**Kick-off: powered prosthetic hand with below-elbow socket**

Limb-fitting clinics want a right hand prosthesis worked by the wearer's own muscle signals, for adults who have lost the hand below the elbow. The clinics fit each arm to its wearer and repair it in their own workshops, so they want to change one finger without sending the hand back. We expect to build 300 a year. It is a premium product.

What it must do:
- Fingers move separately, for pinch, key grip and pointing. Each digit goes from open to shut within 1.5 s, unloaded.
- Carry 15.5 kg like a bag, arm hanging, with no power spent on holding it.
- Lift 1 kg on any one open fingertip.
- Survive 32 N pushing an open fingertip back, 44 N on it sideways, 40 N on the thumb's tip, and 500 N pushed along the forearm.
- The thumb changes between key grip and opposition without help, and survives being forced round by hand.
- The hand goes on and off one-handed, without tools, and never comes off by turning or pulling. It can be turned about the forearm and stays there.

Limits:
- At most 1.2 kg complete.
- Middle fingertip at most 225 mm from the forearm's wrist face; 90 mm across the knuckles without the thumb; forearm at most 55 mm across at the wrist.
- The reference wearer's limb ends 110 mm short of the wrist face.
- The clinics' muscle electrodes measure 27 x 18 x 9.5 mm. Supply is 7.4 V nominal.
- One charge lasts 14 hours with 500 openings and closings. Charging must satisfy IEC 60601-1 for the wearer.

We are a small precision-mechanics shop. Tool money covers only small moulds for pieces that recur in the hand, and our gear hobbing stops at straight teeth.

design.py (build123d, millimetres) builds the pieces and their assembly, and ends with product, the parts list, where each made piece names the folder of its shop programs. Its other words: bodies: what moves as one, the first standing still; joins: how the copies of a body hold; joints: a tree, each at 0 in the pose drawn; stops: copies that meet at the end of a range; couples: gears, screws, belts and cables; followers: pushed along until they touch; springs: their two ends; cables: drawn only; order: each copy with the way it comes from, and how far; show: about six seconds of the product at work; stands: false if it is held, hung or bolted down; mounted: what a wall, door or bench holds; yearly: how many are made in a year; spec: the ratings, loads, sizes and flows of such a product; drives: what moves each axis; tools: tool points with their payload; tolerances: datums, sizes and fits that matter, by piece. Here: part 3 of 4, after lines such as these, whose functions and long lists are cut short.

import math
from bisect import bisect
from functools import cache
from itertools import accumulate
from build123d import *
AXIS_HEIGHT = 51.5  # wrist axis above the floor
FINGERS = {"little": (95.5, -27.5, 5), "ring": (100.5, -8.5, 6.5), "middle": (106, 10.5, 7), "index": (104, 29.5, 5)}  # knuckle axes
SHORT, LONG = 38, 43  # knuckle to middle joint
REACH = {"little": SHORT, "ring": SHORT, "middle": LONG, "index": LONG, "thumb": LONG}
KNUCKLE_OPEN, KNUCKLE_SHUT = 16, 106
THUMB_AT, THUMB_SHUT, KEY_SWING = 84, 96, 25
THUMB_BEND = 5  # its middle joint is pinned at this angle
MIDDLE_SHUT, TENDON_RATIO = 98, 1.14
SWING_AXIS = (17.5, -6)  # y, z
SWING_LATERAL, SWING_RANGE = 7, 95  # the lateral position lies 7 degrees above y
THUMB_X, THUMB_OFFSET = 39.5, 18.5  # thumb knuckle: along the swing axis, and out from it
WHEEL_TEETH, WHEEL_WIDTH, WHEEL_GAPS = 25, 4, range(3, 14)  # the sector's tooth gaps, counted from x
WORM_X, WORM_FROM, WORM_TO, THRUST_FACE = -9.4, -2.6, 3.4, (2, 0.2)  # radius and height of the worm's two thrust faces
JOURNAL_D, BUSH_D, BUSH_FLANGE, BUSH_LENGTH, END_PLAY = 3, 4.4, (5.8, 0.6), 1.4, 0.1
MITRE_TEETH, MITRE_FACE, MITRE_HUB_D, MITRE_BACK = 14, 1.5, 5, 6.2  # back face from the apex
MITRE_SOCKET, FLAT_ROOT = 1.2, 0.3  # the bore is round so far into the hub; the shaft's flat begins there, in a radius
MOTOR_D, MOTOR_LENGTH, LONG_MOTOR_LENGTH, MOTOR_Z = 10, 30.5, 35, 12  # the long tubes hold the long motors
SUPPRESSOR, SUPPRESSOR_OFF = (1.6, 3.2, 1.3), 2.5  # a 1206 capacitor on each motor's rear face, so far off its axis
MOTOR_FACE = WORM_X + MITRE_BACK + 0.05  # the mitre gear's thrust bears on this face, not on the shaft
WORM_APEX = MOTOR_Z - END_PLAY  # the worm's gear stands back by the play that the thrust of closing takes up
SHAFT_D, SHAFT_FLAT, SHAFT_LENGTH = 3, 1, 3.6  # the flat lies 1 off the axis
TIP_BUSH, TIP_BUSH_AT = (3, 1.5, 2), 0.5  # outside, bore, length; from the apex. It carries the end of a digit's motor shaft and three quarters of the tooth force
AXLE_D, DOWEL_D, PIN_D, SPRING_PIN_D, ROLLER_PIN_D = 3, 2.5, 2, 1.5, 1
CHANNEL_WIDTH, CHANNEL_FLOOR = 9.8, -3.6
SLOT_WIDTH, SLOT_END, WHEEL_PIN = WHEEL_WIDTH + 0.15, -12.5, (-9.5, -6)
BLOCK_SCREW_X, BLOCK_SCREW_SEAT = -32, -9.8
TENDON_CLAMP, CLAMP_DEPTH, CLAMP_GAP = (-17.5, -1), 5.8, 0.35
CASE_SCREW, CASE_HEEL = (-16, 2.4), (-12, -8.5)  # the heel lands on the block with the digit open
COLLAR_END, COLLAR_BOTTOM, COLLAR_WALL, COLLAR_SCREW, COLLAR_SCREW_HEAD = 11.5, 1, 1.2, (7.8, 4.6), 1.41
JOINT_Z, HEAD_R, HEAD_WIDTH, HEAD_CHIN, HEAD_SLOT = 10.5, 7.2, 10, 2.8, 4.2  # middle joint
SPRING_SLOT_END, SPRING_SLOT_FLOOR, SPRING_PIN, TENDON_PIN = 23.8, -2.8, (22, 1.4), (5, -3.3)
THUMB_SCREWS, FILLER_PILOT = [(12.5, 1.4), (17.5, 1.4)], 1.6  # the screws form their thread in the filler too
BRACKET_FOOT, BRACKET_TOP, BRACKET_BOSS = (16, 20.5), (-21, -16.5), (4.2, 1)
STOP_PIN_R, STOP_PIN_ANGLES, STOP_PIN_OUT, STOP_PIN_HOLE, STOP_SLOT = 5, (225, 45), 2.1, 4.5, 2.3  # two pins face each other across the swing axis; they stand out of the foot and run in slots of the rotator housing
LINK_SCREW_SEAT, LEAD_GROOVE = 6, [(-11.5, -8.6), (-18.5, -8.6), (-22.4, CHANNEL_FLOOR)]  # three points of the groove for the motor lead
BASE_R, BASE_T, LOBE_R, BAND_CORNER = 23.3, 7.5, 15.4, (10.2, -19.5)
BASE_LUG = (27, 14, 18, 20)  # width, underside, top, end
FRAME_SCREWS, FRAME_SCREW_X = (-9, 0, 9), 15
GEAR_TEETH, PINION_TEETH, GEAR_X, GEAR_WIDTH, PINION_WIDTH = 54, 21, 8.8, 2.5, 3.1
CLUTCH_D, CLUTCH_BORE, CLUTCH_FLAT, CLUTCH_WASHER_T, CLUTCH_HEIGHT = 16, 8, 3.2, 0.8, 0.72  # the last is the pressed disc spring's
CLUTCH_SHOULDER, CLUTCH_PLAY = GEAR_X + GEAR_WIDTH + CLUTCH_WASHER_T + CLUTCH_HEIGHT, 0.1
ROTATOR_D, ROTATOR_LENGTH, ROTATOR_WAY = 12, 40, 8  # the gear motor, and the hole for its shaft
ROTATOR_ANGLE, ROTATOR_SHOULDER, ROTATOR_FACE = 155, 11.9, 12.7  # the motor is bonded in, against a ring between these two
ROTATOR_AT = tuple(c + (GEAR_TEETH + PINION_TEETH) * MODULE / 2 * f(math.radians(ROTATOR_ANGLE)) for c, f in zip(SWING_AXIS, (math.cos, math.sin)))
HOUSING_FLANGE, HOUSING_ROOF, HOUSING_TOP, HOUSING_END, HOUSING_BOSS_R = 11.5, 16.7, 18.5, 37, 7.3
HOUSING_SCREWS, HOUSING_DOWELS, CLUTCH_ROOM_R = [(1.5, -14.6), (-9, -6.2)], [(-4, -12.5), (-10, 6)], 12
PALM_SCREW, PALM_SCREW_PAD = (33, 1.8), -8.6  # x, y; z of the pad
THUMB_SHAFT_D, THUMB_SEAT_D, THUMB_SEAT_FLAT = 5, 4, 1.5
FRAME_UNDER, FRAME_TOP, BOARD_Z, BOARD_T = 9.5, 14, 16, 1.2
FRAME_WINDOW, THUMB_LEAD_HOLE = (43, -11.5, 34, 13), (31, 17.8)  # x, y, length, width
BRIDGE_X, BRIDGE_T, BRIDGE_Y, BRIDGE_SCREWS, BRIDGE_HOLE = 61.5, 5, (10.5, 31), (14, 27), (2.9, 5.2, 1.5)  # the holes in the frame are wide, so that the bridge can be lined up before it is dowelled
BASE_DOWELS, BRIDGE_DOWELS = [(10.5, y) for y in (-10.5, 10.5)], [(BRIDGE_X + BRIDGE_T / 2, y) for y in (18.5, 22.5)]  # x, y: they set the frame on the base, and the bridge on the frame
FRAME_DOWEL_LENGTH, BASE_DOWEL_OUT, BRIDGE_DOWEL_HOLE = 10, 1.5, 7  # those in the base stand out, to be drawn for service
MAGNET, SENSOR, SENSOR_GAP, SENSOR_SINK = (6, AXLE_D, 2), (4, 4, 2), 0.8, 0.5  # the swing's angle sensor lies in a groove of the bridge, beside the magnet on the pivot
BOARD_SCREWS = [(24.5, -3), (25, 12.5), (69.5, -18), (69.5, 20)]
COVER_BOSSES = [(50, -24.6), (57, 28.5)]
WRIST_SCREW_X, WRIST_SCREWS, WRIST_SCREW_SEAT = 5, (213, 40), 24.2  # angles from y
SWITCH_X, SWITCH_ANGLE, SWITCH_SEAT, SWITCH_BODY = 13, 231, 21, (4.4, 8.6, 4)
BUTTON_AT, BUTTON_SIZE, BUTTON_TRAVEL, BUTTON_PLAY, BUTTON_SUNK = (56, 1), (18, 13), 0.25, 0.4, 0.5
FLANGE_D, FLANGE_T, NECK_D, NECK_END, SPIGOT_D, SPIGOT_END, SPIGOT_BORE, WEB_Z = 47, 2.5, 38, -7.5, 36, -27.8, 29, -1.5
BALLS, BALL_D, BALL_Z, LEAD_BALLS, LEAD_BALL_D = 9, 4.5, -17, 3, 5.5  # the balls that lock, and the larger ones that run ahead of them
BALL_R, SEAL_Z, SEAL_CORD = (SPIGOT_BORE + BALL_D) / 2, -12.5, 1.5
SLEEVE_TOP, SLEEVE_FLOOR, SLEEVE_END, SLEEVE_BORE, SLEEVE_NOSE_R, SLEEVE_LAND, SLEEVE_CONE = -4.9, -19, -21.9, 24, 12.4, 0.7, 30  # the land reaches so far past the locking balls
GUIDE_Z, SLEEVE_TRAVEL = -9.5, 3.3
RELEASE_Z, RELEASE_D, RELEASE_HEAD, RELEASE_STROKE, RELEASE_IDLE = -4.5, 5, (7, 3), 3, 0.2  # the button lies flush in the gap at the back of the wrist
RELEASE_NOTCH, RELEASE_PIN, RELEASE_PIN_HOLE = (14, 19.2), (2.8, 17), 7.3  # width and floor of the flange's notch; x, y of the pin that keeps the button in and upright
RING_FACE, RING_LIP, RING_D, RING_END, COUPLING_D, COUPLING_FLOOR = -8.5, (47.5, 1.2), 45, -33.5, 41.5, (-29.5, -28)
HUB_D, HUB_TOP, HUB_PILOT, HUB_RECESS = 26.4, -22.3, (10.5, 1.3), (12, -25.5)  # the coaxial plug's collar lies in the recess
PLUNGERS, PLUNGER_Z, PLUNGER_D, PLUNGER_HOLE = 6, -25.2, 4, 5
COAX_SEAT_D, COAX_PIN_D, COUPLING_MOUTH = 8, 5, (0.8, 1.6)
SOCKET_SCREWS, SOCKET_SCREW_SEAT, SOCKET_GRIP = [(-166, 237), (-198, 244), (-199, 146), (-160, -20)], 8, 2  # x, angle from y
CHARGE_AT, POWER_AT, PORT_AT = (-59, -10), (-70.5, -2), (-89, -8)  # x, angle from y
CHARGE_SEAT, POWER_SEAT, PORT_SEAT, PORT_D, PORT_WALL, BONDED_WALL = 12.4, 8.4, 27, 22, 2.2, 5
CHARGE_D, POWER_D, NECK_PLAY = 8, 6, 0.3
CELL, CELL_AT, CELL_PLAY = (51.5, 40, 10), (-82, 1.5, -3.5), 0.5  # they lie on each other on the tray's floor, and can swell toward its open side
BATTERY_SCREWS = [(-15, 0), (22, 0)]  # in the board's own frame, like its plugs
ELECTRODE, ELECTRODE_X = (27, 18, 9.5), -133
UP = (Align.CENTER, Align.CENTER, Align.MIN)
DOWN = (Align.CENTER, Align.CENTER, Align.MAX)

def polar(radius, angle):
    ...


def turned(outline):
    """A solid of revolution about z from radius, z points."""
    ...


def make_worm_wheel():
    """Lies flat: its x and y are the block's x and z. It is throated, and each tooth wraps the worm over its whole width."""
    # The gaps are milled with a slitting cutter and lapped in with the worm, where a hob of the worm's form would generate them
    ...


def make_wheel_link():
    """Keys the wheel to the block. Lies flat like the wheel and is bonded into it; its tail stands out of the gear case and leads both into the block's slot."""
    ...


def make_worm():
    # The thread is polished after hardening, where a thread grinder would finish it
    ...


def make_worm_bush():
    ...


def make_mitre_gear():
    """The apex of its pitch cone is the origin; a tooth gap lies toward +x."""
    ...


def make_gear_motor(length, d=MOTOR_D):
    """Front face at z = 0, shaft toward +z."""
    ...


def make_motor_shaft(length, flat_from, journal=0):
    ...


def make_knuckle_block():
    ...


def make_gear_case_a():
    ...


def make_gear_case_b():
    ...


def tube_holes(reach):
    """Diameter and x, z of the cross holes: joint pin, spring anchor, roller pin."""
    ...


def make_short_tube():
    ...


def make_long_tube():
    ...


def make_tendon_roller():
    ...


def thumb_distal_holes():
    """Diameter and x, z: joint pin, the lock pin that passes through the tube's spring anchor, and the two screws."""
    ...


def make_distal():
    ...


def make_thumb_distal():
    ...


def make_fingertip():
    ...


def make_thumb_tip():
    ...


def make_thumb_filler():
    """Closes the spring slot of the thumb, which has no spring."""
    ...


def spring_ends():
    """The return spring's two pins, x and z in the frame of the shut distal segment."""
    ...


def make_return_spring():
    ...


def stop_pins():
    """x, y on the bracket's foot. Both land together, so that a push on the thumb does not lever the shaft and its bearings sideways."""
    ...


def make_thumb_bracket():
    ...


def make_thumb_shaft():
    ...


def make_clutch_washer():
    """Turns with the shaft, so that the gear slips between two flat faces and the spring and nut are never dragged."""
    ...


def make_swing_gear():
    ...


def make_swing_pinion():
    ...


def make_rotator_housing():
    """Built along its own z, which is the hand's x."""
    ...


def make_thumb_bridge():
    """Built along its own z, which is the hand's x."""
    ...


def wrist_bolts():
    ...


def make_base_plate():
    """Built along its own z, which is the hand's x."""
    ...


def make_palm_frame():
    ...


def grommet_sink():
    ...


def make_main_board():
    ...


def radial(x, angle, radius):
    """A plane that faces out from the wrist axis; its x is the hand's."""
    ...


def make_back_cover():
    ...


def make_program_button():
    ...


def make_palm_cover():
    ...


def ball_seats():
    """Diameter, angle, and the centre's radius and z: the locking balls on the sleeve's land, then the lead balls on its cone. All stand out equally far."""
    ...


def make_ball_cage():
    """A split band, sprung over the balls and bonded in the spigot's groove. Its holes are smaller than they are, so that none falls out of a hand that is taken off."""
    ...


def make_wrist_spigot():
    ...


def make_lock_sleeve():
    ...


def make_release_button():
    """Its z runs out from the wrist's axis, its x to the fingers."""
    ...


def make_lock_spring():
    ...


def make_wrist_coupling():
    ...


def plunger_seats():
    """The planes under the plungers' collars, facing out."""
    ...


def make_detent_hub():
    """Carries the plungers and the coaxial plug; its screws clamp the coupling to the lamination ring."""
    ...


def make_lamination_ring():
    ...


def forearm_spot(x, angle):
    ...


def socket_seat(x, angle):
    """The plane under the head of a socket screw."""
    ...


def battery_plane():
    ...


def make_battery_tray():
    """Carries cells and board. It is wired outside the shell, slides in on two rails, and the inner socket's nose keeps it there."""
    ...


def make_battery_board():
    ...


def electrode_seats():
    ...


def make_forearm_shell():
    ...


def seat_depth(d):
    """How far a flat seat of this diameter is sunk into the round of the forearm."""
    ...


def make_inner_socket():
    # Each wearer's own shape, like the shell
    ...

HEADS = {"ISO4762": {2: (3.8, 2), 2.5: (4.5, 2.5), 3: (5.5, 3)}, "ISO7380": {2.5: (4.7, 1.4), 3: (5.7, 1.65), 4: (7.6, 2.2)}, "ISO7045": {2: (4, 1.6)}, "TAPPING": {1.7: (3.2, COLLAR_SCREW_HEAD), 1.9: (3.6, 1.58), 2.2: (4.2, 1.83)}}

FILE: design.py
def make_screw(standard, d, length):
    head_d, head_h = HEADS[standard][d]
    r, tapping = head_d / 2, standard == "TAPPING"
    crown = {"ISO4762": [(r, 0.9 * head_h), (0.92 * r, head_h)], "ISO7380": [(r, 0.15 * head_h), (0.8 * r, 0.62 * head_h), (0.42 * r, head_h)]}.get(standard, [(r, 0.5 * head_h), (0.62 * r, head_h)])
    point = [(0.1 * d, -length), (d / 2, 0.8 * d - length)] if tapping else [(0.38 * d, -length), (d / 2, 0.12 * d - length)]
    with BuildPart() as screw:
        add(turned([(0, -length), *point, (d / 2, 0), (r, 0), *crown, (0, head_h)]))
        with BuildSketch(Plane.XY.offset(head_h)):
            if standard in ("ISO4762", "ISO7380"):
                RegularPolygon(0.33 * d, 6, major_radius=False)
            else:
                Rectangle(0.55 * head_d, 0.13 * head_d)
                Rectangle(0.13 * head_d, 0.55 * head_d)
        extrude(amount=-0.55 * head_h, mode=Mode.SUBTRACT)
    return screw.part


def make_set_screw(d, length):
    with BuildPart() as screw:
        add(turned([(0, -length), (0.38 * d, -length), (d / 2, 0.12 * d - length), (d / 2, 0), (0, 0)]))
        with BuildSketch():
            RegularPolygon(0.26 * d, 6, major_radius=False)
        extrude(amount=-1.2, mode=Mode.SUBTRACT)
    return screw.part


def make_dowel(d, length):
    with BuildPart() as dowel:
        Cylinder(d / 2, length, align=UP)
        chamfer(dowel.edges().filter_by(GeomType.CIRCLE), 0.1 * d)
    return dowel.part


def make_coiled_pin(d, length):
    with BuildPart() as pin:
        Cylinder(d / 2, length, align=UP)
        chamfer(pin.edges().filter_by(GeomType.CIRCLE), 0.1 * d)
        Hole(0.25 * d)
    return pin.part


def make_ring(outer, bore, height):
    with BuildPart() as ring:
        Cylinder(outer / 2, height, align=UP)
        Hole(bore / 2)
    return ring.part


def make_bearing_outer(outer, inner_ring, height):
    with BuildPart() as ring:
        add(turned([(inner_ring / 2 + 0.02, 0.3), (outer / 2 - 0.7, 0.3), (outer / 2 - 0.7, 0), (outer / 2, 0), (outer / 2, height), (outer / 2 - 0.7, height), (outer / 2 - 0.7, height - 0.3), (inner_ring / 2 + 0.02, height - 0.3)]))
    return ring.part


def make_insert():
    with BuildPart() as insert:
        Cylinder(2.5, 4, align=DOWN)
        Hole(2)
    return insert.part


def make_thin_nut():
    with BuildPart() as nut:
        with BuildSketch():
            RegularPolygon(4, 6, major_radius=False)
            Circle(THUMB_SHAFT_D / 2, mode=Mode.SUBTRACT)
        extrude(amount=2.5)
    return nut.part


DISC_SPRING_OD = 16  # outside
DISC_SPRING_ID = 8.2  # inside
DISC_SPRING_T = 0.6  # thickness
DISC_SPRING_L0 = 1.05  # height, unloaded
DISC_SPRING_H0 = 0.45  # height of the cone, travel to flat


def make_disc_spring_disc():
    with BuildPart() as disc:
        with BuildSketch(Plane.XZ):  # the cone's section; T is measured upright, so that L0 = H0 + T
            Polygon((DISC_SPRING_OD / 2, 0), (DISC_SPRING_OD / 2, DISC_SPRING_T), (DISC_SPRING_ID / 2, DISC_SPRING_L0), (DISC_SPRING_ID / 2, DISC_SPRING_H0), align=None)
            fillet(vertices(), 0.12 * DISC_SPRING_T)
        revolve(axis=Axis.Z)
    return disc.part


def make_ball(d):
    with BuildPart() as ball:
        Sphere(d / 2)
    return ball.part


def make_angle_sensor():
    with BuildPart() as sensor:
        Box(*SENSOR, align=UP)
        chamfer(sensor.edges().filter_by(Axis.Z).group_by(Axis.Y)[0], 0.5)
    return sensor.part


def make_suppressor():
    """Its ends are soldered to the motor's two tags, and its middle to the can."""
    with BuildPart() as capacitor:
        Box(*SUPPRESSOR, align=UP)
        fillet(capacitor.edges().filter_by(Axis.Y), 0.15)
    return capacitor.part


def make_wrist_seal():
    with BuildPart() as seal:
        Torus(SPIGOT_D / 2 - SEAL_CORD / 2 + 0.2, SEAL_CORD / 2)
    return seal.part


PLUNGER_COLLAR, PLUNGER_SHANK, PLUNGER_BALL, PLUNGER_OUT = (4.6, 1), 4, 3, 0.66  # the ball stands 0.8 out when free


def make_plunger_body():
    r, (collar_d, collar), bore = PLUNGER_D / 2 + 0.01, PLUNGER_COLLAR, PLUNGER_BALL / 2 + 0.03
    with BuildPart() as plunger:
        add(turned([(0, -PLUNGER_SHANK), (r - 0.3, -PLUNGER_SHANK), (r, 0.3 - PLUNGER_SHANK), (r, 0), (collar_d / 2, 0), (collar_d / 2, collar), (bore, collar), (bore, 0.4 - PLUNGER_SHANK), (0, 0.4 - PLUNGER_SHANK)]))
    return plunger.part


def make_plunger_ball():
    with BuildPart() as ball:
        with Locations((0, 0, PLUNGER_COLLAR[1] + PLUNGER_OUT - PLUNGER_BALL / 2)):
            Sphere(PLUNGER_BALL / 2)
    return ball.part

def make_coaxial_socket():
    with BuildPart() as socket:
        add(turned([(0, 2), (COAX_SEAT_D / 2 - 0.3, 2), (COAX_SEAT_D / 2 - 0.02, 1.4), (COAX_SEAT_D / 2 - 0.02, WEB_Z), (4.6, WEB_Z), (4.6, -16), (COAX_PIN_D / 2 + 0.5, -16), (COAX_PIN_D / 2 + 0.03, -15), (COAX_PIN_D / 2 + 0.03, -4), (0, -4)]))
    return socket.part


def make_coaxial_plug():
    floor = HUB_RECESS[1]
    with BuildPart() as plug:
        add(turned([(0, RING_END - 2), (COAX_SEAT_D / 2 - 0.3, RING_END - 2), (COAX_SEAT_D / 2 - 0.02, RING_END - 1), (COAX_SEAT_D / 2 - 0.02, floor), (5.5, floor), (5.5, floor + 2), (COAX_PIN_D / 2, floor + 2),
                    (COAX_PIN_D / 2, -6), (COAX_PIN_D / 2 - 1, -5), (0, -5)]))
    return plug.part


def make_cell():
    with BuildPart() as cell:
        Box(*CELL, align=UP)
        fillet(cell.edges().filter_by(Axis.X), 3)
    return cell.part


def make_electrode():
    """Its contacts face -z, toward the skin."""
    length, width, depth = ELECTRODE
    with BuildPart() as electrode:
        with BuildSketch(Plane.XY.offset(0.5)):
            RectangleRounded(length, width, 4)
        extrude(amount=depth - 0.5)
        fillet(electrode.edges().group_by(Axis.Z)[-1], 2)
        with GridLocations(9, 0, 3, 1):
            Box(4, 12, 0.5, align=UP)
    return electrode.part


RUBBER_GROMMET_HOLE = 6  # hole in the panel
RUBBER_GROMMET_T = 1.5  # panel thickness
RUBBER_GROMMET_BORE = 4  # bore, for the cable
RUBBER_GROMMET_OD = 9  # flange diameter
RUBBER_GROMMET_F = 1.5  # flange thickness, each side
RUBBER_GROMMET_H = 4.5  # height over all
RUBBER_GROMMET_SKIN = 0  # skin that closes the bore at the outer face, 0 if open


def make_rubber_grommet_grommet():
    with BuildPart() as grommet:
        with Locations((0, 0, RUBBER_GROMMET_F / 2), (0, 0, -RUBBER_GROMMET_T - RUBBER_GROMMET_F / 2)):
            Cylinder(RUBBER_GROMMET_OD / 2, RUBBER_GROMMET_F)
        fillet(grommet.edges(), 0.4 * RUBBER_GROMMET_F)
        with Locations((0, 0, -RUBBER_GROMMET_T / 2)):
            Cylinder(RUBBER_GROMMET_HOLE / 2, RUBBER_GROMMET_T)  # the groove that the panel sits in
        with Locations((0, 0, RUBBER_GROMMET_F - RUBBER_GROMMET_SKIN)):
            Cylinder(RUBBER_GROMMET_BORE / 2, RUBBER_GROMMET_H - RUBBER_GROMMET_SKIN, align=(Align.CENTER, Align.CENTER, Align.MAX), mode=Mode.SUBTRACT)
        rims = grommet.edges().filter_by(GeomType.CIRCLE).filter_by(lambda e: abs(e.radius - RUBBER_GROMMET_BORE / 2) < 0.01).sort_by(Axis.Z)
        fillet(rims[:1] if RUBBER_GROMMET_SKIN else rims, 0.2 * RUBBER_GROMMET_F)
    return grommet.part


DC_PANEL_SOCKET_PIN = 1.3  # centre pin
DC_PANEL_SOCKET_MOUTH = 3.9  # opening for the plug
DC_PANEL_SOCKET_FLANGE = 10  # hexagon head, across flats
DC_PANEL_SOCKET_FLANGE_H = 2.4  # head height
DC_PANEL_SOCKET_LEN = 12  # neck length behind the panel's front
DC_PANEL_SOCKET_DEEP = 9  # depth that the plug enters
DC_PANEL_SOCKET_TAGS = [[0, 0], [0, -2.6], [0, 2.6]]  # solder tags, as [x, y]: centre pin, sleeve, switch
DC_PANEL_SOCKET_TAG = [1.6, 0.3, 5]  # tag: width, thickness, length


def make_dc_panel_socket_body():
    with BuildPart() as body:
        with BuildSketch():
            RegularPolygon(DC_PANEL_SOCKET_FLANGE / 2, 6, major_radius=False)
        extrude(amount=DC_PANEL_SOCKET_FLANGE_H)
        Cone(DC_PANEL_SOCKET_FLANGE / 2 + DC_PANEL_SOCKET_FLANGE_H - 0.3, DC_PANEL_SOCKET_FLANGE / 2 - 0.3, DC_PANEL_SOCKET_FLANGE_H, align=UP, mode=Mode.INTERSECT)
        Cylinder(CHARGE_D / 2, DC_PANEL_SOCKET_LEN, align=DOWN)
        with Locations((0, 0, DC_PANEL_SOCKET_FLANGE_H)):
            Cylinder(DC_PANEL_SOCKET_MOUTH / 2, DC_PANEL_SOCKET_DEEP, align=(Align.CENTER, Align.CENTER, Align.MAX), mode=Mode.SUBTRACT)
    return body.part


def make_dc_panel_socket_metal():
    wide, thick, long = DC_PANEL_SOCKET_TAG
    with BuildPart() as metal:
        with Locations((0, 0, DC_PANEL_SOCKET_FLANGE_H - DC_PANEL_SOCKET_DEEP)):
            Cylinder(DC_PANEL_SOCKET_PIN / 2, DC_PANEL_SOCKET_DEEP - 1, align=(Align.CENTER, Align.CENTER, Align.MIN))
        fillet(metal.edges().group_by(Axis.Z)[-1], 0.3 * DC_PANEL_SOCKET_PIN)
        for x, y in DC_PANEL_SOCKET_TAGS:
            with Locations((x, y, -DC_PANEL_SOCKET_LEN - long / 2)):
                Box(wide, thick, long)
            with Locations(Location((x, y, -DC_PANEL_SOCKET_LEN - 0.65 * long), (90, 0, 0))):
                Cylinder(0.28 * wide, 2, mode=Mode.SUBTRACT)  # wire eye
    return metal.part


TACT_SWITCH_W = 6  # body, both ways
TACT_SWITCH_H = 4.3  # height of the button's top over the board
TACT_SWITCH_HB = 3.5  # height of the body over the board
TACT_SWITCH_BUTTON = 3.5  # button diameter
TACT_SWITCH_RIM = 4.3  # height of the button's round part; below H if a square head for a cap stands on it
TACT_SWITCH_SQ = 0.0  # side of the square head, 0 if none
TACT_SWITCH_PX = 8  # terminals apart along x, middle of hole or pad
TACT_SWITCH_PY = 4.5  # terminals apart along y
TACT_SWITCH_LEG = 0.7  # terminal width
TACT_SWITCH_PIN = 0  # terminal length below the board's top, 0 for surface mount
TACT_SWITCH_SPAN = 9  # width over the terminals


def make_tact_switch_body():
    side, pin = TACT_SWITCH_W / 2, TACT_SWITCH_PX / 2
    leg = [(side - 0.3, 1), (side - 0.3, 1.3), (side + 0.7, 1.3), (side + 0.7, 0.3), (TACT_SWITCH_SPAN / 2, 0.3), (TACT_SWITCH_SPAN / 2, 0), (side + 0.4, 0), (side + 0.4, 1)]
    if TACT_SWITCH_PIN:  # kinked, so that it holds in the board until it is soldered
        leg = [(side - 0.3, 1), (side - 0.3, 1.3), (pin + 0.15, 1.3), (pin + 0.15, 0), (TACT_SWITCH_SPAN / 2, -1), (pin + 0.15, -2), (pin + 0.1, -TACT_SWITCH_PIN),
               (pin - 0.1, -TACT_SWITCH_PIN), (pin - 0.15, -2), (TACT_SWITCH_SPAN / 2 - 0.3, -1), (pin - 0.15, 0), (pin - 0.15, 1)]
    with BuildPart() as body:
        with Locations((0, 0, (TACT_SWITCH_HB - 0.4) / 2)):
            Box(TACT_SWITCH_W, TACT_SWITCH_W, TACT_SWITCH_HB - 0.4)
        with Locations((0, 0, TACT_SWITCH_HB - 0.2)):
            Box(TACT_SWITCH_W - 0.3, TACT_SWITCH_W - 0.3, 0.4)  # the steel cover
        with Locations(*[(s * 0.38 * TACT_SWITCH_W, t * 0.38 * TACT_SWITCH_W, TACT_SWITCH_HB + 0.1) for s in (-1, 1) for t in (-1, 1)]):
            Cylinder(0.07 * TACT_SWITCH_W, 0.2)  # the pegs that rivet it on
        with Locations((0, 0, TACT_SWITCH_HB)):
            Cylinder(TACT_SWITCH_BUTTON / 2 + 0.1, 2.6, mode=Mode.SUBTRACT)
        for y in (-TACT_SWITCH_PY / 2, TACT_SWITCH_PY / 2):
            with BuildSketch(Plane.XZ.offset(y)):
                with BuildLine():
                    Polyline(*leg, close=True)
                make_face()
                mirror(about=Plane.YZ)
            extrude(amount=TACT_SWITCH_LEG / 2, both=True)
    return body.part


def make_tact_switch_button():
    with BuildPart() as button:
        with Locations((0, 0, TACT_SWITCH_HB - 0.8)):
            Cylinder(TACT_SWITCH_BUTTON / 2, TACT_SWITCH_RIM - TACT_SWITCH_HB + 0.8, align=(Align.CENTER, Align.CENTER, Align.MIN))
        chamfer(button.faces().sort_by(Axis.Z)[-1].edges(), 0.15)
        if TACT_SWITCH_SQ:
            with Locations((0, 0, (TACT_SWITCH_RIM + TACT_SWITCH_H) / 2)):
                Box(TACT_SWITCH_SQ, TACT_SWITCH_SQ, TACT_SWITCH_H - TACT_SWITCH_RIM)  # a cap presses onto it
    return button.part


HOLE_PLUG_HOLE = 22  # hole in the panel
HOLE_PLUG_HEAD = 26.5  # head diameter
HOLE_PLUG_TALL = 1.6  # head height above the panel
HOLE_PLUG_CROWN = 1  # how much of that is domed
HOLE_PLUG_DEEP = 9  # depth behind the panel's front
HOLE_PLUG_PANEL_MIN = 0.8  # thinnest panel
HOLE_PLUG_PANEL_MAX = 3.2  # thickest panel
HOLE_PLUG_WALL = 1.23  # finger thickness
HOLE_PLUG_FINGERS = 6  # fingers


def make_hole_plug_plug():
    ball = (HOLE_PLUG_HEAD ** 2 / 4 + HOLE_PLUG_CROWN ** 2) / (2 * HOLE_PLUG_CROWN)
    shank, barb = HOLE_PLUG_HOLE / 2 - 0.05, HOLE_PLUG_HOLE / 2 + 0.2 + HOLE_PLUG_HOLE * 0.01
    with BuildPart() as plug:
        with Locations((0, 0, HOLE_PLUG_TALL / 2)):
            Cylinder(HOLE_PLUG_HEAD / 2, HOLE_PLUG_TALL)
        with Locations((0, 0, HOLE_PLUG_TALL - ball)):
            Sphere(ball, mode=Mode.INTERSECT)  # the head's crown
        with Locations((0, 0, -HOLE_PLUG_DEEP / 2)):
            Cylinder(shank - 0.5, HOLE_PLUG_DEEP)
        with Locations((0, 0, -HOLE_PLUG_PANEL_MIN / 4)):
            Cylinder(shank, HOLE_PLUG_PANEL_MIN / 2)
        with Locations((0, 0, -(HOLE_PLUG_PANEL_MIN / 2 + HOLE_PLUG_PANEL_MAX + 0.6) / 2)):
            Cone(barb, shank, HOLE_PLUG_PANEL_MAX + 0.6 - HOLE_PLUG_PANEL_MIN / 2)  # long ramp: wedges behind thin and thick panels
        with Locations((0, 0, -(HOLE_PLUG_PANEL_MAX + 0.6 + HOLE_PLUG_DEEP) / 2)):
            Cone(shank - 0.5, barb, HOLE_PLUG_DEEP - HOLE_PLUG_PANEL_MAX - 0.6)
        with Locations((0, 0, -HOLE_PLUG_DEEP / 2)):
            Cylinder(shank - HOLE_PLUG_WALL, HOLE_PLUG_DEEP, mode=Mode.SUBTRACT)
        with Locations((0, 0, -HOLE_PLUG_DEEP / 2 - 0.4)):
            with PolarLocations(HOLE_PLUG_HOLE / 2, HOLE_PLUG_FINGERS):
                Box(HOLE_PLUG_HOLE * 0.5, 0.8 + HOLE_PLUG_HOLE * 0.06, HOLE_PLUG_DEEP - 0.8, mode=Mode.SUBTRACT)  # slots between the fingers
    return plug.part


def make_power_switch():
    with BuildPart() as switch:
        add(turned([(0, -14), (POWER_D / 2, -14), (POWER_D / 2, 0), (4, 0), (4, 0.8), (3.5, 1.2), (2.2, 1.2), (2.2, 3.6), (1.8, 4), (0, 4)]))
        with Locations((0, 1.5, -14), (0, -1.5, -14)):
            Box(1.6, 0.3, 3, align=DOWN)
    return switch.part


def make_hand_switch():
    length, width, depth = SWITCH_BODY
    with BuildPart() as switch:
        Box(length, width, depth, align=DOWN)
        with Locations((0, 0, -0.8)):
            Box(2.1, 4.1, 0.8, align=UP, mode=Mode.SUBTRACT)
        with Locations((0, 2, -depth), (0, -2, -depth)):
            Box(0.8, 0.4, 2, align=DOWN)
    return switch.part


def make_hand_switch_slider():
    with BuildPart() as slider:
        with Locations((0, 1, -0.78)):
            Box(2, 2, 2.4, align=UP)
    return slider.part


# ---- Where the links stand

DIGITS = [*FINGERS, "thumb"]
HAND = Pos(0, 0, AXIS_HEIGHT)
WRIST = HAND * Plane.YZ.location
SWING = WRIST * Pos(*SWING_AXIS) * Rot(0, 0, SWING_LATERAL)
ROTATOR = WRIST * Pos(*ROTATOR_AT, ROTATOR_FACE) * Rot(0, 0, ROTATOR_ANGLE + 180 + 180 / PINION_TEETH) * Rot(180, 0, 0)
FLEXED = {**dict.fromkeys(FINGERS, KNUCKLE_SHUT), "thumb": THUMB_AT}
BLOCK = {**{name: HAND * Pos(*at) for name, at in FINGERS.items()}, "thumb": SWING * Pos(THUMB_OFFSET, 0, THUMB_X) * Rot(180, 0, 0)}
DIGIT = {name: BLOCK[name] * Rot(0, FLEXED[name], 0) for name in DIGITS}
DISTAL = {name: DIGIT[name] * Pos(REACH[name], 0, JOINT_Z) * Rot(0, MIDDLE_SHUT if name in FINGERS else THUMB_BEND, 0) for name in DIGITS}
WORM_TURN = {name: WHEEL_TEETH * (FLEXED[name] - 180) + 180 for name in DIGITS}
WORM = {name: DIGIT[name] * Pos(WORM_X, 0, 0) * Rot(0, 0, WORM_TURN[name]) for name in DIGITS}
MITRE = {name: DIGIT[name] * Pos(WORM_X, 0, MOTOR_Z) * Rot(0, 90, 0) * Rot(0, 0, WORM_TURN[name] + 180 / MITRE_TEETH) for name in DIGITS}
MOTOR = {name: MITRE[name] * Pos(0, 0, MOTOR_FACE - WORM_X) * Rot(180, 0, 0) for name in DIGITS}
MOTOR_END = {name: MOTOR_FACE + (MOTOR_LENGTH if REACH[name] == SHORT else LONG_MOTOR_LENGTH) for name in DIGITS}
PROGRAM_SWITCH = HAND * Pos(*BUTTON_AT, BOARD_Z + BOARD_T)
ANGLE_SENSOR = SWING * Rot(0, 0, -SWING_LATERAL) * Pos(0, (MAGNET[0] + SENSOR[1]) / 2 + SENSOR_GAP, BRIDGE_X + BRIDGE_T - SENSOR_SINK)
BATTERY = HAND * battery_plane().location
HAND_SWITCH = HAND * radial(SWITCH_X, SWITCH_ANGLE, SWITCH_SEAT).location
RELEASE = HAND * radial(RELEASE_Z, 90, 0).location


def pinned(frame, at, length):
    """The place of a cross pin that lies centred at x, z of a frame."""
    return frame * Pos(at[0], length / 2, at[1]) * Rot(90, 0, 0)


def seated(at, seat):
    return HAND * forearm_spot(*at).offset(-seat_depth(seat)).location


def spring_place(name):
    (x0, z0), (x1, z1) = spring_ends()
    return DISTAL[name] * Plane((x0, 0, z0), z_dir=(x1 - x0, 0, z1 - z0)).offset(-SPRING_PIN_D / 2).location


def cell_place(layer):
    return HAND * Pos(*CELL_AT) * Rot(90, 0, 0) * Pos(0, 0, 0.05 + layer * (CELL[2] + 0.05))


if __name__ == "__main__":
    block, wheel, link, worm, bush, mitre = make_knuckle_block(), make_worm_wheel(), make_wheel_link(), make_worm(), make_worm_bush(), make_mitre_gear()
    case_a, case_b, short_tube, long_tube, distal, tip = make_gear_case_a(), make_gear_case_b(), make_short_tube(), make_long_tube(), make_distal(), make_fingertip()
    motor, long_motor, shaft = make_gear_motor(MOTOR_LENGTH), make_gear_motor(LONG_MOTOR_LENGTH), make_motor_shaft(SHAFT_LENGTH, MITRE_SOCKET, MOTOR_FACE - WORM_X - TIP_BUSH_AT)
    roller, spring, cell, electrode, tip_bush = make_tendon_roller(), make_return_spring(), make_cell(), make_electrode(), make_ring(*TIP_BUSH)
    ball, lead_ball, housing_dowel, coupling_screw = make_ball(BALL_D), make_ball(LEAD_BALL_D), make_dowel(DOWEL_D, 8), make_screw("ISO7380", 3, 10)
    axle, pin, short_pin, roller_pin, spring_pin = make_dowel(AXLE_D, 16), make_dowel(PIN_D, 14), make_dowel(PIN_D, 6), make_dowel(ROLLER_PIN_D, 10), make_coiled_pin(SPRING_PIN_D, 10)
    tendon_screw, tendon_washer = make_screw("ISO7380", 2.5, 5), make_ring(6, 2.7, 0.5)
    case_screw, collar_screw, thumb_screw, cover_screw, battery_screw = (make_screw("TAPPING", *size) for size in ((1.7, 6.5), (1.7, 5), (1.9, 9.5), (2.2, 9.5), (2.2, 6.5)))
    block_screw, frame_screw, wrist_screw, housing_screw = make_screw("ISO7380", 3, 12), make_screw("ISO7380", 3, 8), make_screw("ISO4762", 3, 8), make_screw("ISO4762", 2.5, 8)
    bridge_screw, small_screw, set_screw = make_screw("ISO7380", 2.5, 8), make_screw("ISO7045", 2, 5), make_set_screw(2.5, 3)
    plunger, plunger_ball, socket_screw, insert = make_plunger_body(), make_plunger_ball(), make_screw("ISO7380", 4, 6), make_insert()
    frame_dowel, suppressor = make_dowel(PIN_D, FRAME_DOWEL_LENGTH), make_suppressor()
    assembly = Compound(children=[
        HAND * make_forearm_shell(),  # Forearm shell-1
        HAND * make_inner_socket(),  # Inner socket-1
        *[HAND * socket_seat(*at).offset(-SOCKET_GRIP).location * insert for at in SOCKET_SCREWS],  # Socket insert
        *[HAND * socket_seat(*at).location * socket_screw for at in SOCKET_SCREWS],  # Socket screw
        *[HAND * seat.location * electrode for seat in electrode_seats()],  # Electrode
        HAND * make_battery_tray(),  # Battery tray-1
        *[cell_place(layer) * cell for layer in (0, 1)],  # Cell
        BATTERY * make_battery_board(),  # Battery board-1
        *[BATTERY * Pos(*at, BOARD_T) * battery_screw for at in BATTERY_SCREWS],  # Battery board screw
        seated(CHARGE_AT, CHARGE_SEAT) * make_dc_panel_socket_body(),  # Charge socket-1
        seated(CHARGE_AT, CHARGE_SEAT) * make_dc_panel_socket_metal(),  # Charge contacts-1
        seated(POWER_AT, POWER_SEAT) * make_power_switch(),  # Power switch-1
        seated(PORT_AT, PORT_SEAT) * make_hole_plug_plug(),  # Port cap-1
        WRIST * make_lamination_ring(),  # Lamination ring-1
        WRIST * make_wrist_coupling(),  # Wrist coupling-1
        WRIST * make_detent_hub(),  # Detent hub-1
        *[WRIST * Pos(*at, RING_END) * Rot(180, 0, 0) * coupling_screw for at in wrist_bolts()],  # Coupling screw
        *[WRIST * seat.location * plunger for seat in plunger_seats()],  # Plunger
        *[WRIST * seat.location * plunger_ball for seat in plunger_seats()],  # Plunger ball
        WRIST * make_coaxial_plug(),  # Coaxial plug-1
        WRIST * make_coaxial_socket(),  # Coaxial socket-1
        WRIST * make_wrist_spigot(),  # Wrist spigot-1
        WRIST * Pos(0, 0, SEAL_Z) * make_wrist_seal(),  # Wrist seal-1
        *[WRIST * Pos(*polar(r, angle), z) * ball for _, angle, r, z in ball_seats()[:BALLS]],  # Wrist ball
        *[WRIST * Pos(*polar(r, angle), z) * lead_ball for _, angle, r, z in ball_seats()[BALLS:]],  # Lead ball
        WRIST * make_ball_cage(),  # Ball cage-1
        WRIST * make_lock_sleeve(),  # Lock sleeve-1
        WRIST * Pos(0, 0, SLEEVE_FLOOR) * make_lock_spring(),  # Lock spring-1
        WRIST * Pos(0, 0.3 - SPIGOT_D / 2, GUIDE_Z) * Rot(-90, 0, 0) * short_pin,  # Guide pin-1
        RELEASE * make_release_button(),  # Release button-1
        WRIST * Pos(*RELEASE_PIN, -0.5) * Rot(180, 0, 0) * short_pin,  # Release pin-1
        *[WRIST * Pos(*at, WEB_Z) * Rot(180, 0, 0) * wrist_screw for at in wrist_bolts()],  # Spigot screw
        WRIST * make_base_plate(),  # Base plate-1
        HAND * make_palm_frame(),  # Palm frame-1
        HAND * Pos(*THUMB_LEAD_HOLE, FRAME_TOP - grommet_sink()) * make_rubber_grommet_grommet(),  # Grommet-1
        *[HAND * Pos(FRAME_SCREW_X, y, BASE_LUG[2]) * frame_screw for y in FRAME_SCREWS],  # Frame screw
        HAND * Pos(0, 0, BOARD_Z) * make_main_board(),  # Main board-1
        *[HAND * Pos(*at, BOARD_Z + BOARD_T) * small_screw for at in BOARD_SCREWS],  # Board screw
        PROGRAM_SWITCH * make_tact_switch_body(),  # Program switch-1
        PROGRAM_SWITCH * make_tact_switch_button(),  # Program switch button-1
        HAND * make_back_cover(),  # Back cover-1
        HAND * make_program_button(),  # Program button-1
        *[HAND * Pos(*at, FRAME_UNDER) * Rot(180, 0, 0) * cover_screw for at in COVER_BOSSES],  # Cover screw
        HAND * make_palm_cover(),  # Palm cover-1
        HAND * Pos(*PALM_SCREW, PALM_SCREW_PAD - 2.4) * Rot(180, 0, 0) * make_screw("ISO7380", 3, 6),  # Palm screw-1
        *[HAND * radial(WRIST_SCREW_X, angle, WRIST_SCREW_SEAT).location * small_screw for angle in WRIST_SCREWS],  # Cuff screw
        HAND_SWITCH * make_hand_switch(),  # Hand switch-1
        HAND_SWITCH * make_hand_switch_slider(),  # Hand switch slider-1
        WRIST * make_rotator_housing(),  # Rotator housing-1
        *[WRIST * Pos(*at, HOUSING_FLANGE) * housing_screw for at in HOUSING_SCREWS],  # Housing screw
        *[WRIST * Pos(*at, BASE_T - 4.5) * housing_dowel for at in HOUSING_DOWELS],  # Housing dowel
        ROTATOR * make_gear_motor(ROTATOR_LENGTH, ROTATOR_D),  # Rotator motor-1
        ROTATOR * make_motor_shaft(ROTATOR_FACE - GEAR_X + 0.3, ROTATOR_FACE - GEAR_X - (GEAR_WIDTH + PINION_WIDTH) / 2),  # Rotator shaft-1
        ROTATOR * Pos(0, 0, ROTATOR_FACE - GEAR_X - (GEAR_WIDTH + PINION_WIDTH) / 2) * make_swing_pinion(),  # Swing pinion-1
        BLOCK["thumb"] * Pos(-THUMB_OFFSET, THUMB_SEAT_FLAT + 3, sum(BRACKET_FOOT) / 2) * Rot(-90, 0, 0) * set_screw,  # Set screw-1
        SWING * Pos(0, 0, BASE_T - 5) * make_bearing_outer(11, 6.9, 5),  # Lower bearing outer-1
        SWING * Pos(0, 0, BASE_T - 5) * make_ring(6.9, THUMB_SHAFT_D, 5),  # Lower bearing inner-1
        SWING * Rot(0, 0, -90) * make_thumb_shaft(),  # Thumb shaft-1
        SWING * Pos(0, 0, GEAR_X) * Rot(0, 0, ROTATOR_ANGLE - SWING_LATERAL) * make_swing_gear(),  # Swing gear-1
        SWING * Pos(0, 0, GEAR_X + GEAR_WIDTH) * Rot(0, 0, -90) * make_clutch_washer(),  # Clutch washer-1
        SWING * Pos(0, 0, GEAR_X + GEAR_WIDTH + CLUTCH_WASHER_T) * make_disc_spring_disc(),  # Clutch spring-1
        SWING * Pos(0, 0, CLUTCH_SHOULDER) * make_ring(10, 5.3, 1),  # Nut washer-1
        SWING * Pos(0, 0, CLUTCH_SHOULDER + 1) * make_thin_nut(),  # Clutch nut-1
        BLOCK["thumb"] * make_thumb_bracket(),  # Thumb bracket-1
        *[BLOCK["thumb"] * Pos(*at, BRACKET_FOOT[1] + STOP_PIN_OUT - 6) * short_pin for at in stop_pins()],  # Stop pin
        SWING * Pos(0, 0, THUMB_X - BRACKET_TOP[1]) * make_dowel(AXLE_D, 12),  # Thumb pivot-1
        SWING * Pos(0, 0, BRIDGE_X) * make_bearing_outer(7, 4.3, 3),  # Upper bearing outer-1
        SWING * Pos(0, 0, BRIDGE_X) * make_ring(4.3, AXLE_D, 3),  # Upper bearing inner-1
        WRIST * make_thumb_bridge(),  # Thumb bridge-1
        SWING * Pos(0, 0, BRIDGE_X + BRIDGE_T + 0.2) * make_ring(MAGNET[0], MAGNET[1] + 0.05, MAGNET[2]),  # Swing magnet-1
        ANGLE_SENSOR * make_angle_sensor(),  # Swing sensor-1
        *[HAND * Pos(BRIDGE_X + BRIDGE_T / 2, y, FRAME_TOP - BRIDGE_HOLE[2]) * bridge_screw for y in BRIDGE_SCREWS],  # Bridge screw
        *[HAND * Pos(*at, BASE_LUG[2] + BASE_DOWEL_OUT - FRAME_DOWEL_LENGTH) * frame_dowel for at in BASE_DOWELS],  # Frame dowel
        *[HAND * Pos(*at, FRAME_TOP - FRAME_DOWEL_LENGTH) * frame_dowel for at in BRIDGE_DOWELS],  # Frame dowel
        *[BLOCK[name] * block for name in FINGERS],  # Knuckle block
        *[BLOCK[name] * Pos(BLOCK_SCREW_X, 0, BLOCK_SCREW_SEAT) * Rot(180, 0, 0) * block_screw for name in FINGERS],  # Block screw
        *[BLOCK[name] * Rot(90, 0, 0) * wheel for name in DIGITS],  # Worm wheel
        *[BLOCK[name] * Rot(90, 0, 0) * link for name in DIGITS],  # Wheel link
        *[pinned(BLOCK[name], WHEEL_PIN, 14) * pin for name in FINGERS],  # Wheel pin
        BLOCK["thumb"] * Pos(WHEEL_PIN[0], LINK_SCREW_SEAT, WHEEL_PIN[1]) * Rot(-90, 0, 0) * make_screw("ISO4762", 2, 12),  # Link screw-1
        *[BLOCK[name] * Pos(*TENDON_CLAMP, CHANNEL_FLOOR + CLAMP_GAP) * tendon_washer for name in FINGERS],  # Tendon washer
        *[BLOCK[name] * Pos(*TENDON_CLAMP, CHANNEL_FLOOR + CLAMP_GAP + 0.5) * tendon_screw for name in FINGERS],  # Tendon screw
        *[pinned(BLOCK[name], (0, 0), 16) * axle for name in DIGITS],  # Knuckle axle
        *[DIGIT[name] * case_a for name in DIGITS],  # Gear case A
        *[DIGIT[name] * case_b for name in DIGITS],  # Gear case B
        *[DIGIT[name] * Pos(CASE_SCREW[0], 2.5, CASE_SCREW[1]) * Rot(-90, 0, 0) * case_screw for name in DIGITS],  # Case screw
        *[WORM[name] * worm for name in DIGITS],  # Worm
        *[DIGIT[name] * Pos(WORM_X, 0, WORM_TO + END_PLAY) * bush for name in DIGITS],  # Worm bush
        *[DIGIT[name] * Pos(WORM_X, 0, WORM_FROM - END_PLAY) * Rot(180, 0, 0) * bush for name in DIGITS],  # Worm bush
        *[WORM[name] * Pos(0, 0, WORM_APEX) * Rot(180, 0, 0) * mitre for name in DIGITS],  # Mitre gear
        *[MITRE[name] * mitre for name in DIGITS],  # Mitre gear
        *[MOTOR[name] * motor for name in FINGERS if REACH[name] == SHORT],  # Finger motor
        *[MOTOR[name] * shaft for name in FINGERS if REACH[name] == SHORT],  # Finger motor shaft
        *[MOTOR[name] * long_motor for name in FINGERS if REACH[name] == LONG],  # Long finger motor
        *[MOTOR[name] * shaft for name in FINGERS if REACH[name] == LONG],  # Long finger motor shaft
        *[MITRE[name] * Pos(0, 0, TIP_BUSH_AT) * tip_bush for name in DIGITS],  # Shaft bush
        MOTOR["thumb"] * long_motor,  # Thumb motor-1
        MOTOR["thumb"] * shaft,  # Thumb motor shaft-1
        *[DIGIT[name] * Pos(MOTOR_END[name], 0, MOTOR_Z - SUPPRESSOR_OFF) * Rot(0, 90, 0) * suppressor for name in DIGITS],  # Suppression capacitor
        WRIST * Pos(*ROTATOR_AT, ROTATOR_FACE + ROTATOR_LENGTH) * Pos(SUPPRESSOR_OFF, 0) * suppressor,  # Suppression capacitor-6
        *[DIGIT[name] * short_tube for name in DIGITS if REACH[name] == SHORT],  # Short tube
        *[DIGIT[name] * long_tube for name in DIGITS if REACH[name] == LONG],  # Long tube
        *[DIGIT[name] * Pos(COLLAR_SCREW[0], way * COLLAR_SCREW[1], COLLAR_BOTTOM) * Rot(180, 0, 0) * collar_screw for name in DIGITS for way in (1, -1)],  # Collar screw
        *[pinned(DIGIT[name], tube_holes(REACH[name])[2][1], 0) * roller for name in FINGERS],  # Tendon roller
        *[pinned(DIGIT[name], tube_holes(REACH[name])[2][1], 10) * roller_pin for name in FINGERS],  # Roller pin
        *[pinned(DIGIT[name], tube_holes(REACH[name])[1][1], 10) * spring_pin for name in FINGERS],  # Anchor pin
        *[DISTAL[name] * distal for name in FINGERS if name != "index"],  # Distal
        DISTAL["thumb"] * make_thumb_distal(),  # Thumb distal-1
        DISTAL["index"] * distal,  # Pale distal-1
        *[DISTAL[name] * tip for name in FINGERS if name != "index"],  # Fingertip
        DISTAL["index"] * tip,  # Pale fingertip-1
        *[pinned(DISTAL[name], (0, 0), 14) * pin for name in DIGITS],  # Joint pin
        *[pinned(DISTAL[name], TENDON_PIN, 14) * pin for name in FINGERS],  # Tendon pin
        *[pinned(DISTAL[name], SPRING_PIN, 10) * spring_pin for name in FINGERS],  # Spring pin
        *[spring_place(name) * spring for name in FINGERS],  # Return spring
        pinned(DISTAL["thumb"], thumb_distal_holes()[1][1], 14) * make_coiled_pin(SPRING_PIN_D, 14),  # Thumb lock pin-1
        DISTAL["thumb"] * make_thumb_tip(),  # Thumb tip-1
        DISTAL["thumb"] * make_thumb_filler(),  # Thumb filler-1
        *[DISTAL["thumb"] * Pos(x, y, z) * Rot(-90, 0, 0) * thumb_screw for (x, z), y in zip(THUMB_SCREWS, (5.95, 5.35))],  # Thumb screw
    ])


# ---- The product

def point(frame, *at):
    return [round(v, 3) for v in (frame * Pos(*at)).position]


def way(frame, *along):
    return [round(v, 5) for v in (frame * Pos(*along)).position - frame.position]

def copies(piece, count, first=1):
    return [f"{piece}-{k}" for k in range(first, first + count)]


def made(material, finish, name):
    return {"folder": name.lower().replace(" ", "_"), "material": material, "finish": finish}


ALLOY, NYLON, STAINLESS, HARD_STAINLESS, SPRING_STRIP, BRONZE = "aluminium 7075-T6", "PA6-GF30", "stainless steel 303", "stainless steel 420", "stainless spring steel 301", "phosphor bronze"
BLACK, PALE = "#2b2c31 plastic", "#b9b5ad plastic"
MADE = {
    "Forearm shell": ("PA12", "gloss black paint"), "Inner socket": ("PA12", "gloss black paint"), "Battery board": ("FR4", "green"), "Battery tray": ("PA12", BLACK),
    "Back cover": ("PA12", "#2b2c31 paint"), "Palm cover": ("PA12", "#2b2c31 paint"), "Program button": ("PA12", "#2b2c31 paint"),
    "Lamination ring": ("aluminium 6061-T6", "aluminium"), "Wrist coupling": (HARD_STAINLESS, "stainless steel"), "Wrist spigot": (HARD_STAINLESS, "stainless steel"), "Lock sleeve": (HARD_STAINLESS, "stainless steel"),
    "Release button": (STAINLESS, "stainless steel"), "Detent hub": (ALLOY, "aluminium"), "Lock spring": ("stainless steel 304", "stainless steel"), "Base plate": (ALLOY, "aluminium"), "Palm frame": (ALLOY, "aluminium"), "Main board": ("FR4", "green"),
    "Rotator housing": (ALLOY, "#26272b anodised"), "Swing pinion": (STAINLESS, "stainless steel"), "Swing gear": (BRONZE, "bronze"), "Thumb shaft": (STAINLESS, "stainless steel"),
    "Clutch washer": (SPRING_STRIP, "stainless steel"), "Ball cage": (SPRING_STRIP, "stainless steel"),
    "Thumb bracket": (ALLOY, "aluminium"), "Thumb bridge": (ALLOY, "aluminium"), "Knuckle block": (ALLOY, "aluminium"),
    # Hard-drawn CuSn8, 550 MPa yield, lapped to its worm. Two teeth bear along the whole throat: their roots 150 MPa at a short finger's stall, 185 at a long one's, 215 at the thumb's and 400 (470 at the peak) with 32 N
    # on the pad of an open finger and its tendon; their flanks 520 MPa at a short finger's rated torque, 580 at a long one's, 670 at a short finger's stall, 745 at a long one's and 800 at the thumb's, where 880 would dent them
    "Worm wheel": (BRONZE, "bronze"),
    "Wheel link": (BRONZE, "bronze"), "Worm": (HARD_STAINLESS, "steel"), "Worm bush": (BRONZE, "bronze"), "Mitre gear": ("alloy steel 42CrMo4", "blackened steel"),
    "Gear case A": (NYLON, BLACK), "Gear case B": (NYLON, BLACK), "Short tube": (NYLON, BLACK), "Long tube": (NYLON, BLACK), "Distal": (NYLON, BLACK), "Thumb distal": (NYLON, BLACK), "Thumb filler": ("PA12", BLACK),
    "Fingertip": ("TPU", BLACK), "Thumb tip": ("TPU", BLACK), "Tendon roller": ("acetal (POM)", "white plastic"), "Return spring": ("stainless steel 304", "stainless steel"),
}
STANDARD = {
    "Socket screw": "ISO7380 M4x6", "Socket insert": "INSERT M4x4", "Battery board screw": "TAPPING 2.2x6.5", "Cover screw": "TAPPING 2.2x9.5", "Case screw": "TAPPING 1.7x6.5", "Collar screw": "TAPPING 1.7x5", "Thumb screw": "TAPPING 1.9x9.5",
    "Coupling screw": "ISO7380 M3x10", "Spigot screw": "ISO4762 M3x8", "Housing screw": "ISO4762 M2.5x8", "Frame screw": "ISO7380 M3x8", "Palm screw": "ISO7380 M3x6", "Block screw": "ISO7380 M3x12",
    "Bridge screw": "ISO7380 M2.5x8", "Board screw": "ISO7045 M2x5", "Cuff screw": "ISO7045 M2x5", "Set screw": "ISO4026 M2.5x3", "Clutch nut": "ISO4035 M5", "Nut washer": "ISO7089 M5",
    "Tendon screw": "ISO7380 M2.5x5", "Tendon washer": "ISO7089 M2.5", "Link screw": "ISO4762 M2x12", "Lead ball": "BALL 5.5",
    "Housing dowel": "ISO2338 2.5x8", "Frame dowel": "ISO2338 2x10", "Wrist ball": "BALL 4.5", "Wrist seal": "ORING 33x1.5", "Lower bearing outer": "BEARING 685", "Lower bearing inner": "BEARING 685", "Upper bearing outer": "BEARING 683", "Upper bearing inner": "BEARING 683",
}
COILED_PINS = {"Anchor pin": "1.5 x 10", "Thumb lock pin": "1.5 x 14", "Spring pin": "1.5 x 10"}
HARD_PINS = {"Thumb pivot": "3 m6 x 12", "Knuckle axle": "3 m6 x 16", **dict.fromkeys(("Wheel pin", "Tendon pin", "Joint pin"), "2 m6 x 14, one end knurled"), "Roller pin": "1 m6 x 10, one end knurled",
             **dict.fromkeys(("Guide pin", "Stop pin", "Release pin"), "2 m6 x 6")}
# The motors are wound and geared to order for prostheses: they run for a second at a time, and their ratings hold for that duty only
FINGER_MOTOR = "coreless planetary gear motor 10 mm, 64:1, 7.4 V, 375 rpm unloaded, 0.1 N m rated, 0.17 N m and 1.25 A peak, 10 % duty, stepped shaft"
LONG_FINGER_MOTOR = "coreless planetary gear motor 10 mm, 80:1, 7.4 V, 300 rpm unloaded, 0.125 N m rated, 0.21 N m and 1.25 A peak, 10 % duty, stepped shaft"
THUMB_MOTOR = "coreless planetary gear motor 10 mm, 91:1, 7.4 V, 264 rpm unloaded, 0.14 N m rated, 0.24 N m and 1.25 A peak, 10 % duty, stepped shaft"
ROTATOR_MOTOR = "coreless planetary gear motor 12 mm, 256:1, with back-stop, 7.4 V, 94 rpm unloaded, 0.1 N m rated, 0.15 N m at its 0.4 A limit; the gearhead bears 0.3 N m, 0.45 peak"
COAX = "coaxial slip ring plug for prosthetic wrists, 4 poles, 8 A"
PLUNGER = "press-in ball plunger 4 x 5 with collar, stainless, 0.8 mm travel, 6 to 12 N"
CHARGER, POWER, SLIDER = "DC barrel socket 3.5 x 1.35 with break contact, hexagon head, 8 mm neck, 12 V 1 A", "latching push switch, 6 mm neck, 30 V 0.1 A", "slide switch SPDT, 8.6 x 4.4, 2 mm travel, 30 V 0.3 A"
TACTILE = "tactile switch 6 x 6 x 4.3, surface mount, 3.9 N"
UNITS = {
    "Finger motor": (FINGER_MOTOR, "steel", 13), "Finger motor shaft": (FINGER_MOTOR, "steel", 0.43),
    "Long finger motor": (LONG_FINGER_MOTOR, "steel", 14.5), "Long finger motor shaft": (LONG_FINGER_MOTOR, "steel", 0.43),
    "Thumb motor": (THUMB_MOTOR, "steel", 14.5), "Thumb motor shaft": (THUMB_MOTOR, "steel", 0.43),
    "Rotator motor": (ROTATOR_MOTOR, "steel", 26), "Rotator shaft": (ROTATOR_MOTOR, "steel", 0.42),
    "Coaxial plug": (COAX, "black plastic", 4), "Coaxial socket": (COAX, "black plastic", 3), "Plunger": (PLUNGER, "stainless steel", 0.25), "Plunger ball": (PLUNGER, "stainless steel", 0.11),
    "Charge socket": (CHARGER, "nickel", 1.5), "Charge contacts": (CHARGER, "nickel", 0.18), "Shaft bush": ("sintered bronze bush 1.5 x 3 x 2", "bronze", 0.07),
    "Swing magnet": ("ring magnet 6 x 3 x 2, magnetised across, neodymium", "nickel", 0.32), "Swing sensor": ("two-axis Hall angle sensor for side-shaft reading, 360 degrees, 4 x 4 x 2, 3.3 V, analogue output, with three-core lead", "black plastic", 0.1),
    "Program switch": (TACTILE, "black plastic", 0.25), "Program switch button": (TACTILE, "grey plastic", 0.025), "Power switch": (POWER, "black plastic", 2),
    "Hand switch": (SLIDER, "black plastic", 0.4), "Hand switch slider": (SLIDER, "black plastic", 0.05), "Clutch spring": ("disc spring DIN 2093 B, 16 x 8.2 x 0.6, 410 N", "blackened steel", 0.7),
    "Suppression capacitor": ("X2Y ceramic suppression capacitor 1206, 2 x 4.7 nF from the brushes to the can, 50 V", "#b08d57 plastic", 0.03),
    "Grommet": ("rubber grommet for a 6 mm hole, 6 x 4, 1.5 mm panel", "black rubber", 0.2),
    "Port cap": ("hole plug 22 mm, domed head 26.5, panel 0.8 to 3.2", "#c9a48c plastic", 1.39),
    "Cell": ("lithium polymer pouch cell 104050, 3.7 V, 2200 mAh, 5 C, 11 A peak, with protection board, thermistor and leads", "silver foil", 42),
    "Electrode": ("myoelectric electrode with amplifier and titanium contacts, 27 x 18 x 9.5, 5 to 19 V, 50 Hz", "#c9a48c plastic", 4.5),
}
pieces = {name: made(*kind, name) for name, kind in MADE.items()}
pieces |= {"Pale distal": made(NYLON, PALE, "Distal"), "Pale fingertip": made("TPU", PALE, "Fingertip")}
pieces |= {name: {"bought": size} | ({"finish": "stainless steel"} if name.endswith("screw") else {}) for name, size in STANDARD.items()}
pieces |= {name: {"bought": f"coiled spring pin ISO 8750 {size}, stainless", "finish": "stainless steel"} for name, size in COILED_PINS.items()}
pieces |= {name: {"bought": f"hardened dowel pin {size}, stainless, ISO 8734", "finish": "stainless steel"} for name, size in HARD_PINS.items()}
pieces |= {name: {"bought": unit, "finish": finish, "grams": grams} for name, (unit, finish, grams) in UNITS.items()}
pieces["Collar screw"]["finish"] = pieces["Case screw"]["finish"] = "blackened steel"
pieces["Clutch spring"]["flexible"] = pieces["Grommet"]["flexible"] = pieces["Ball cage"]["flexible"] = True
pieces["Port cap"]["material"] = "pa66"


X, Y, Z, BACK, DOWNWARD = (1, 0, 0), (0, 1, 0), (0, 0, 1), (-1, 0, 0), (0, 0, -1)
WIRE_D, PLUG_Z = 0.6, BOARD_Z + BOARD_T + 1.4
NUMBER = {name: k + 1 for k, name in enumerate(DIGITS)}
TUBE = {"little": "Short tube-1", "ring": "Short tube-2", "middle": "Long tube-1", "index": "Long tube-2", "thumb": "Long tube-3"}
MOTOR_UNIT = {"little": ("Finger", 1), "ring": ("Finger", 2), "middle": ("Long finger", 1), "index": ("Long finger", 2), "thumb": ("Thumb", 1)}
SEGMENT = {"little": "Distal-1", "ring": "Distal-2", "middle": "Distal-3", "index": "Pale distal-1", "thumb": "Thumb distal-1"}
TIP = {"little": "Fingertip-1", "ring": "Fingertip-2", "middle": "Fingertip-3", "index": "Pale fingertip-1", "thumb": "Thumb tip-1"}
CARRIER = {**{name: f"Knuckle block-{NUMBER[name]}" for name in FINGERS}, "thumb": "Thumb bracket-1"}
ROOT = {**dict.fromkeys(FINGERS, "hand"), "thumb": "thumb bracket"}
DIGIT_GAIN = WHEEL_TEETH * 0.35  # in MoS2 grease, mitre gears, worm, thrust face and axle pass 35 % of the work; the worm locks itself, so a grip holds without current
FINGER_DRIVE, LONG_FINGER_DRIVE, THUMB_DRIVE = ({"rated": round(rated * DIGIT_GAIN, 2), "peak": round(peak * DIGIT_GAIN, 2), "speed": round(6 * rpm / WHEEL_TEETH)} for rated, peak, rpm in ((0.1, 0.17, 375), (0.125, 0.21, 300), (0.14, 0.24, 264)))
SWING_RATIO = GEAR_TEETH / PINION_TEETH
WRIST_BALLS = [*copies("Wrist ball", BALLS), *copies("Lead ball", LEAD_BALLS)]
FRAME_DOWELS, STOP_PINS, ROTATOR_SUPPRESSOR = copies("Frame dowel", 4), copies("Stop pin", len(STOP_PIN_ANGLES)), f"Suppression capacitor-{len(DIGITS) + 1}"


def put(what, frame=HAND, along=None, travel=20, **more):
    step = {"put": [what] if isinstance(what, str) else what, **more}
    return step | {"from": way(frame, *along), "travel": travel} if along else step


def group(name, *steps):
    return {"group": name, "steps": list(steps)}


def hinge(name, on, moves, frame, at, axis, **more):
    return {"name": name, "type": "hinge", "on": on, "moves": moves, "at": point(frame, *at), "axis": way(frame, *axis), **more}


def cable(d, finish, *stations):
    """Stations: body, frame, point, direction."""
    return {"d": d, "finish": finish, "through": [[on, point(frame, *at), way(frame, *along)] for on, frame, at, along in stations]}


def twin(d, *stations):
    """A red and a black lead side by side; each station ends with the direction in which they lie apart."""
    shifted = lambda k: [(on, frame, Vector(at) + Vector(apart) * k * (d / 2 + 0.03), along) for on, frame, at, along, apart in stations]
    return [cable(d, "red pvc", *shifted(1)), cable(d, "black pvc", *shifted(-1))]


bodies = {
    "forearm": ["Forearm shell-1"],
    "hand": ["Wrist spigot-1", "Wrist seal-1", "Coaxial socket-1", "Lock spring-1", "Guide pin-1", "Release pin-1", "Ball cage-1", *WRIST_BALLS, *copies("Spigot screw", 3), "Base plate-1", "Palm frame-1", "Grommet-1", *copies("Frame screw", 3), "Main board-1",
             *copies("Board screw", 4), "Program switch-1", "Back cover-1", *copies("Cover screw", 2), "Palm cover-1", "Palm screw-1", *copies("Cuff screw", 2), "Hand switch-1", "Rotator housing-1",
             *copies("Housing screw", 2), *copies("Housing dowel", 2), "Rotator motor-1", "Lower bearing outer-1", "Upper bearing outer-1", "Thumb bridge-1", "Swing sensor-1", *copies("Bridge screw", 2),
             *FRAME_DOWELS, ROTATOR_SUPPRESSOR, *copies("Knuckle block", 4), *copies("Block screw", 4), *copies("Tendon screw", 4), *copies("Tendon washer", 4)],
    "lock sleeve": ["Lock sleeve-1"],
    "release button": ["Release button-1"],
    **{f"detent {k}": [f"Plunger ball-{k}"] for k in range(1, PLUNGERS + 1)},
    "slider": ["Hand switch slider-1"],
    "button": ["Program button-1", "Program switch button-1"],
    "rotator shaft": ["Rotator shaft-1", "Swing pinion-1"],
    # With the nut tight on its shoulder the disc spring gives 400 N, and the greased swing gear slips at 0.45 to 0.67 N m when the thumb is forced round: 0.26 at most on the gearhead,
    # whose back-stop holds the thumb until then without current. Here gear and shaft are one body
    "thumb bracket": ["Thumb bracket-1", "Thumb shaft-1", "Swing gear-1", "Clutch washer-1", "Clutch spring-1", "Nut washer-1", "Clutch nut-1", "Set screw-1", *STOP_PINS, "Thumb pivot-1", "Swing magnet-1",
                      "Lower bearing inner-1", "Upper bearing inner-1"],
}
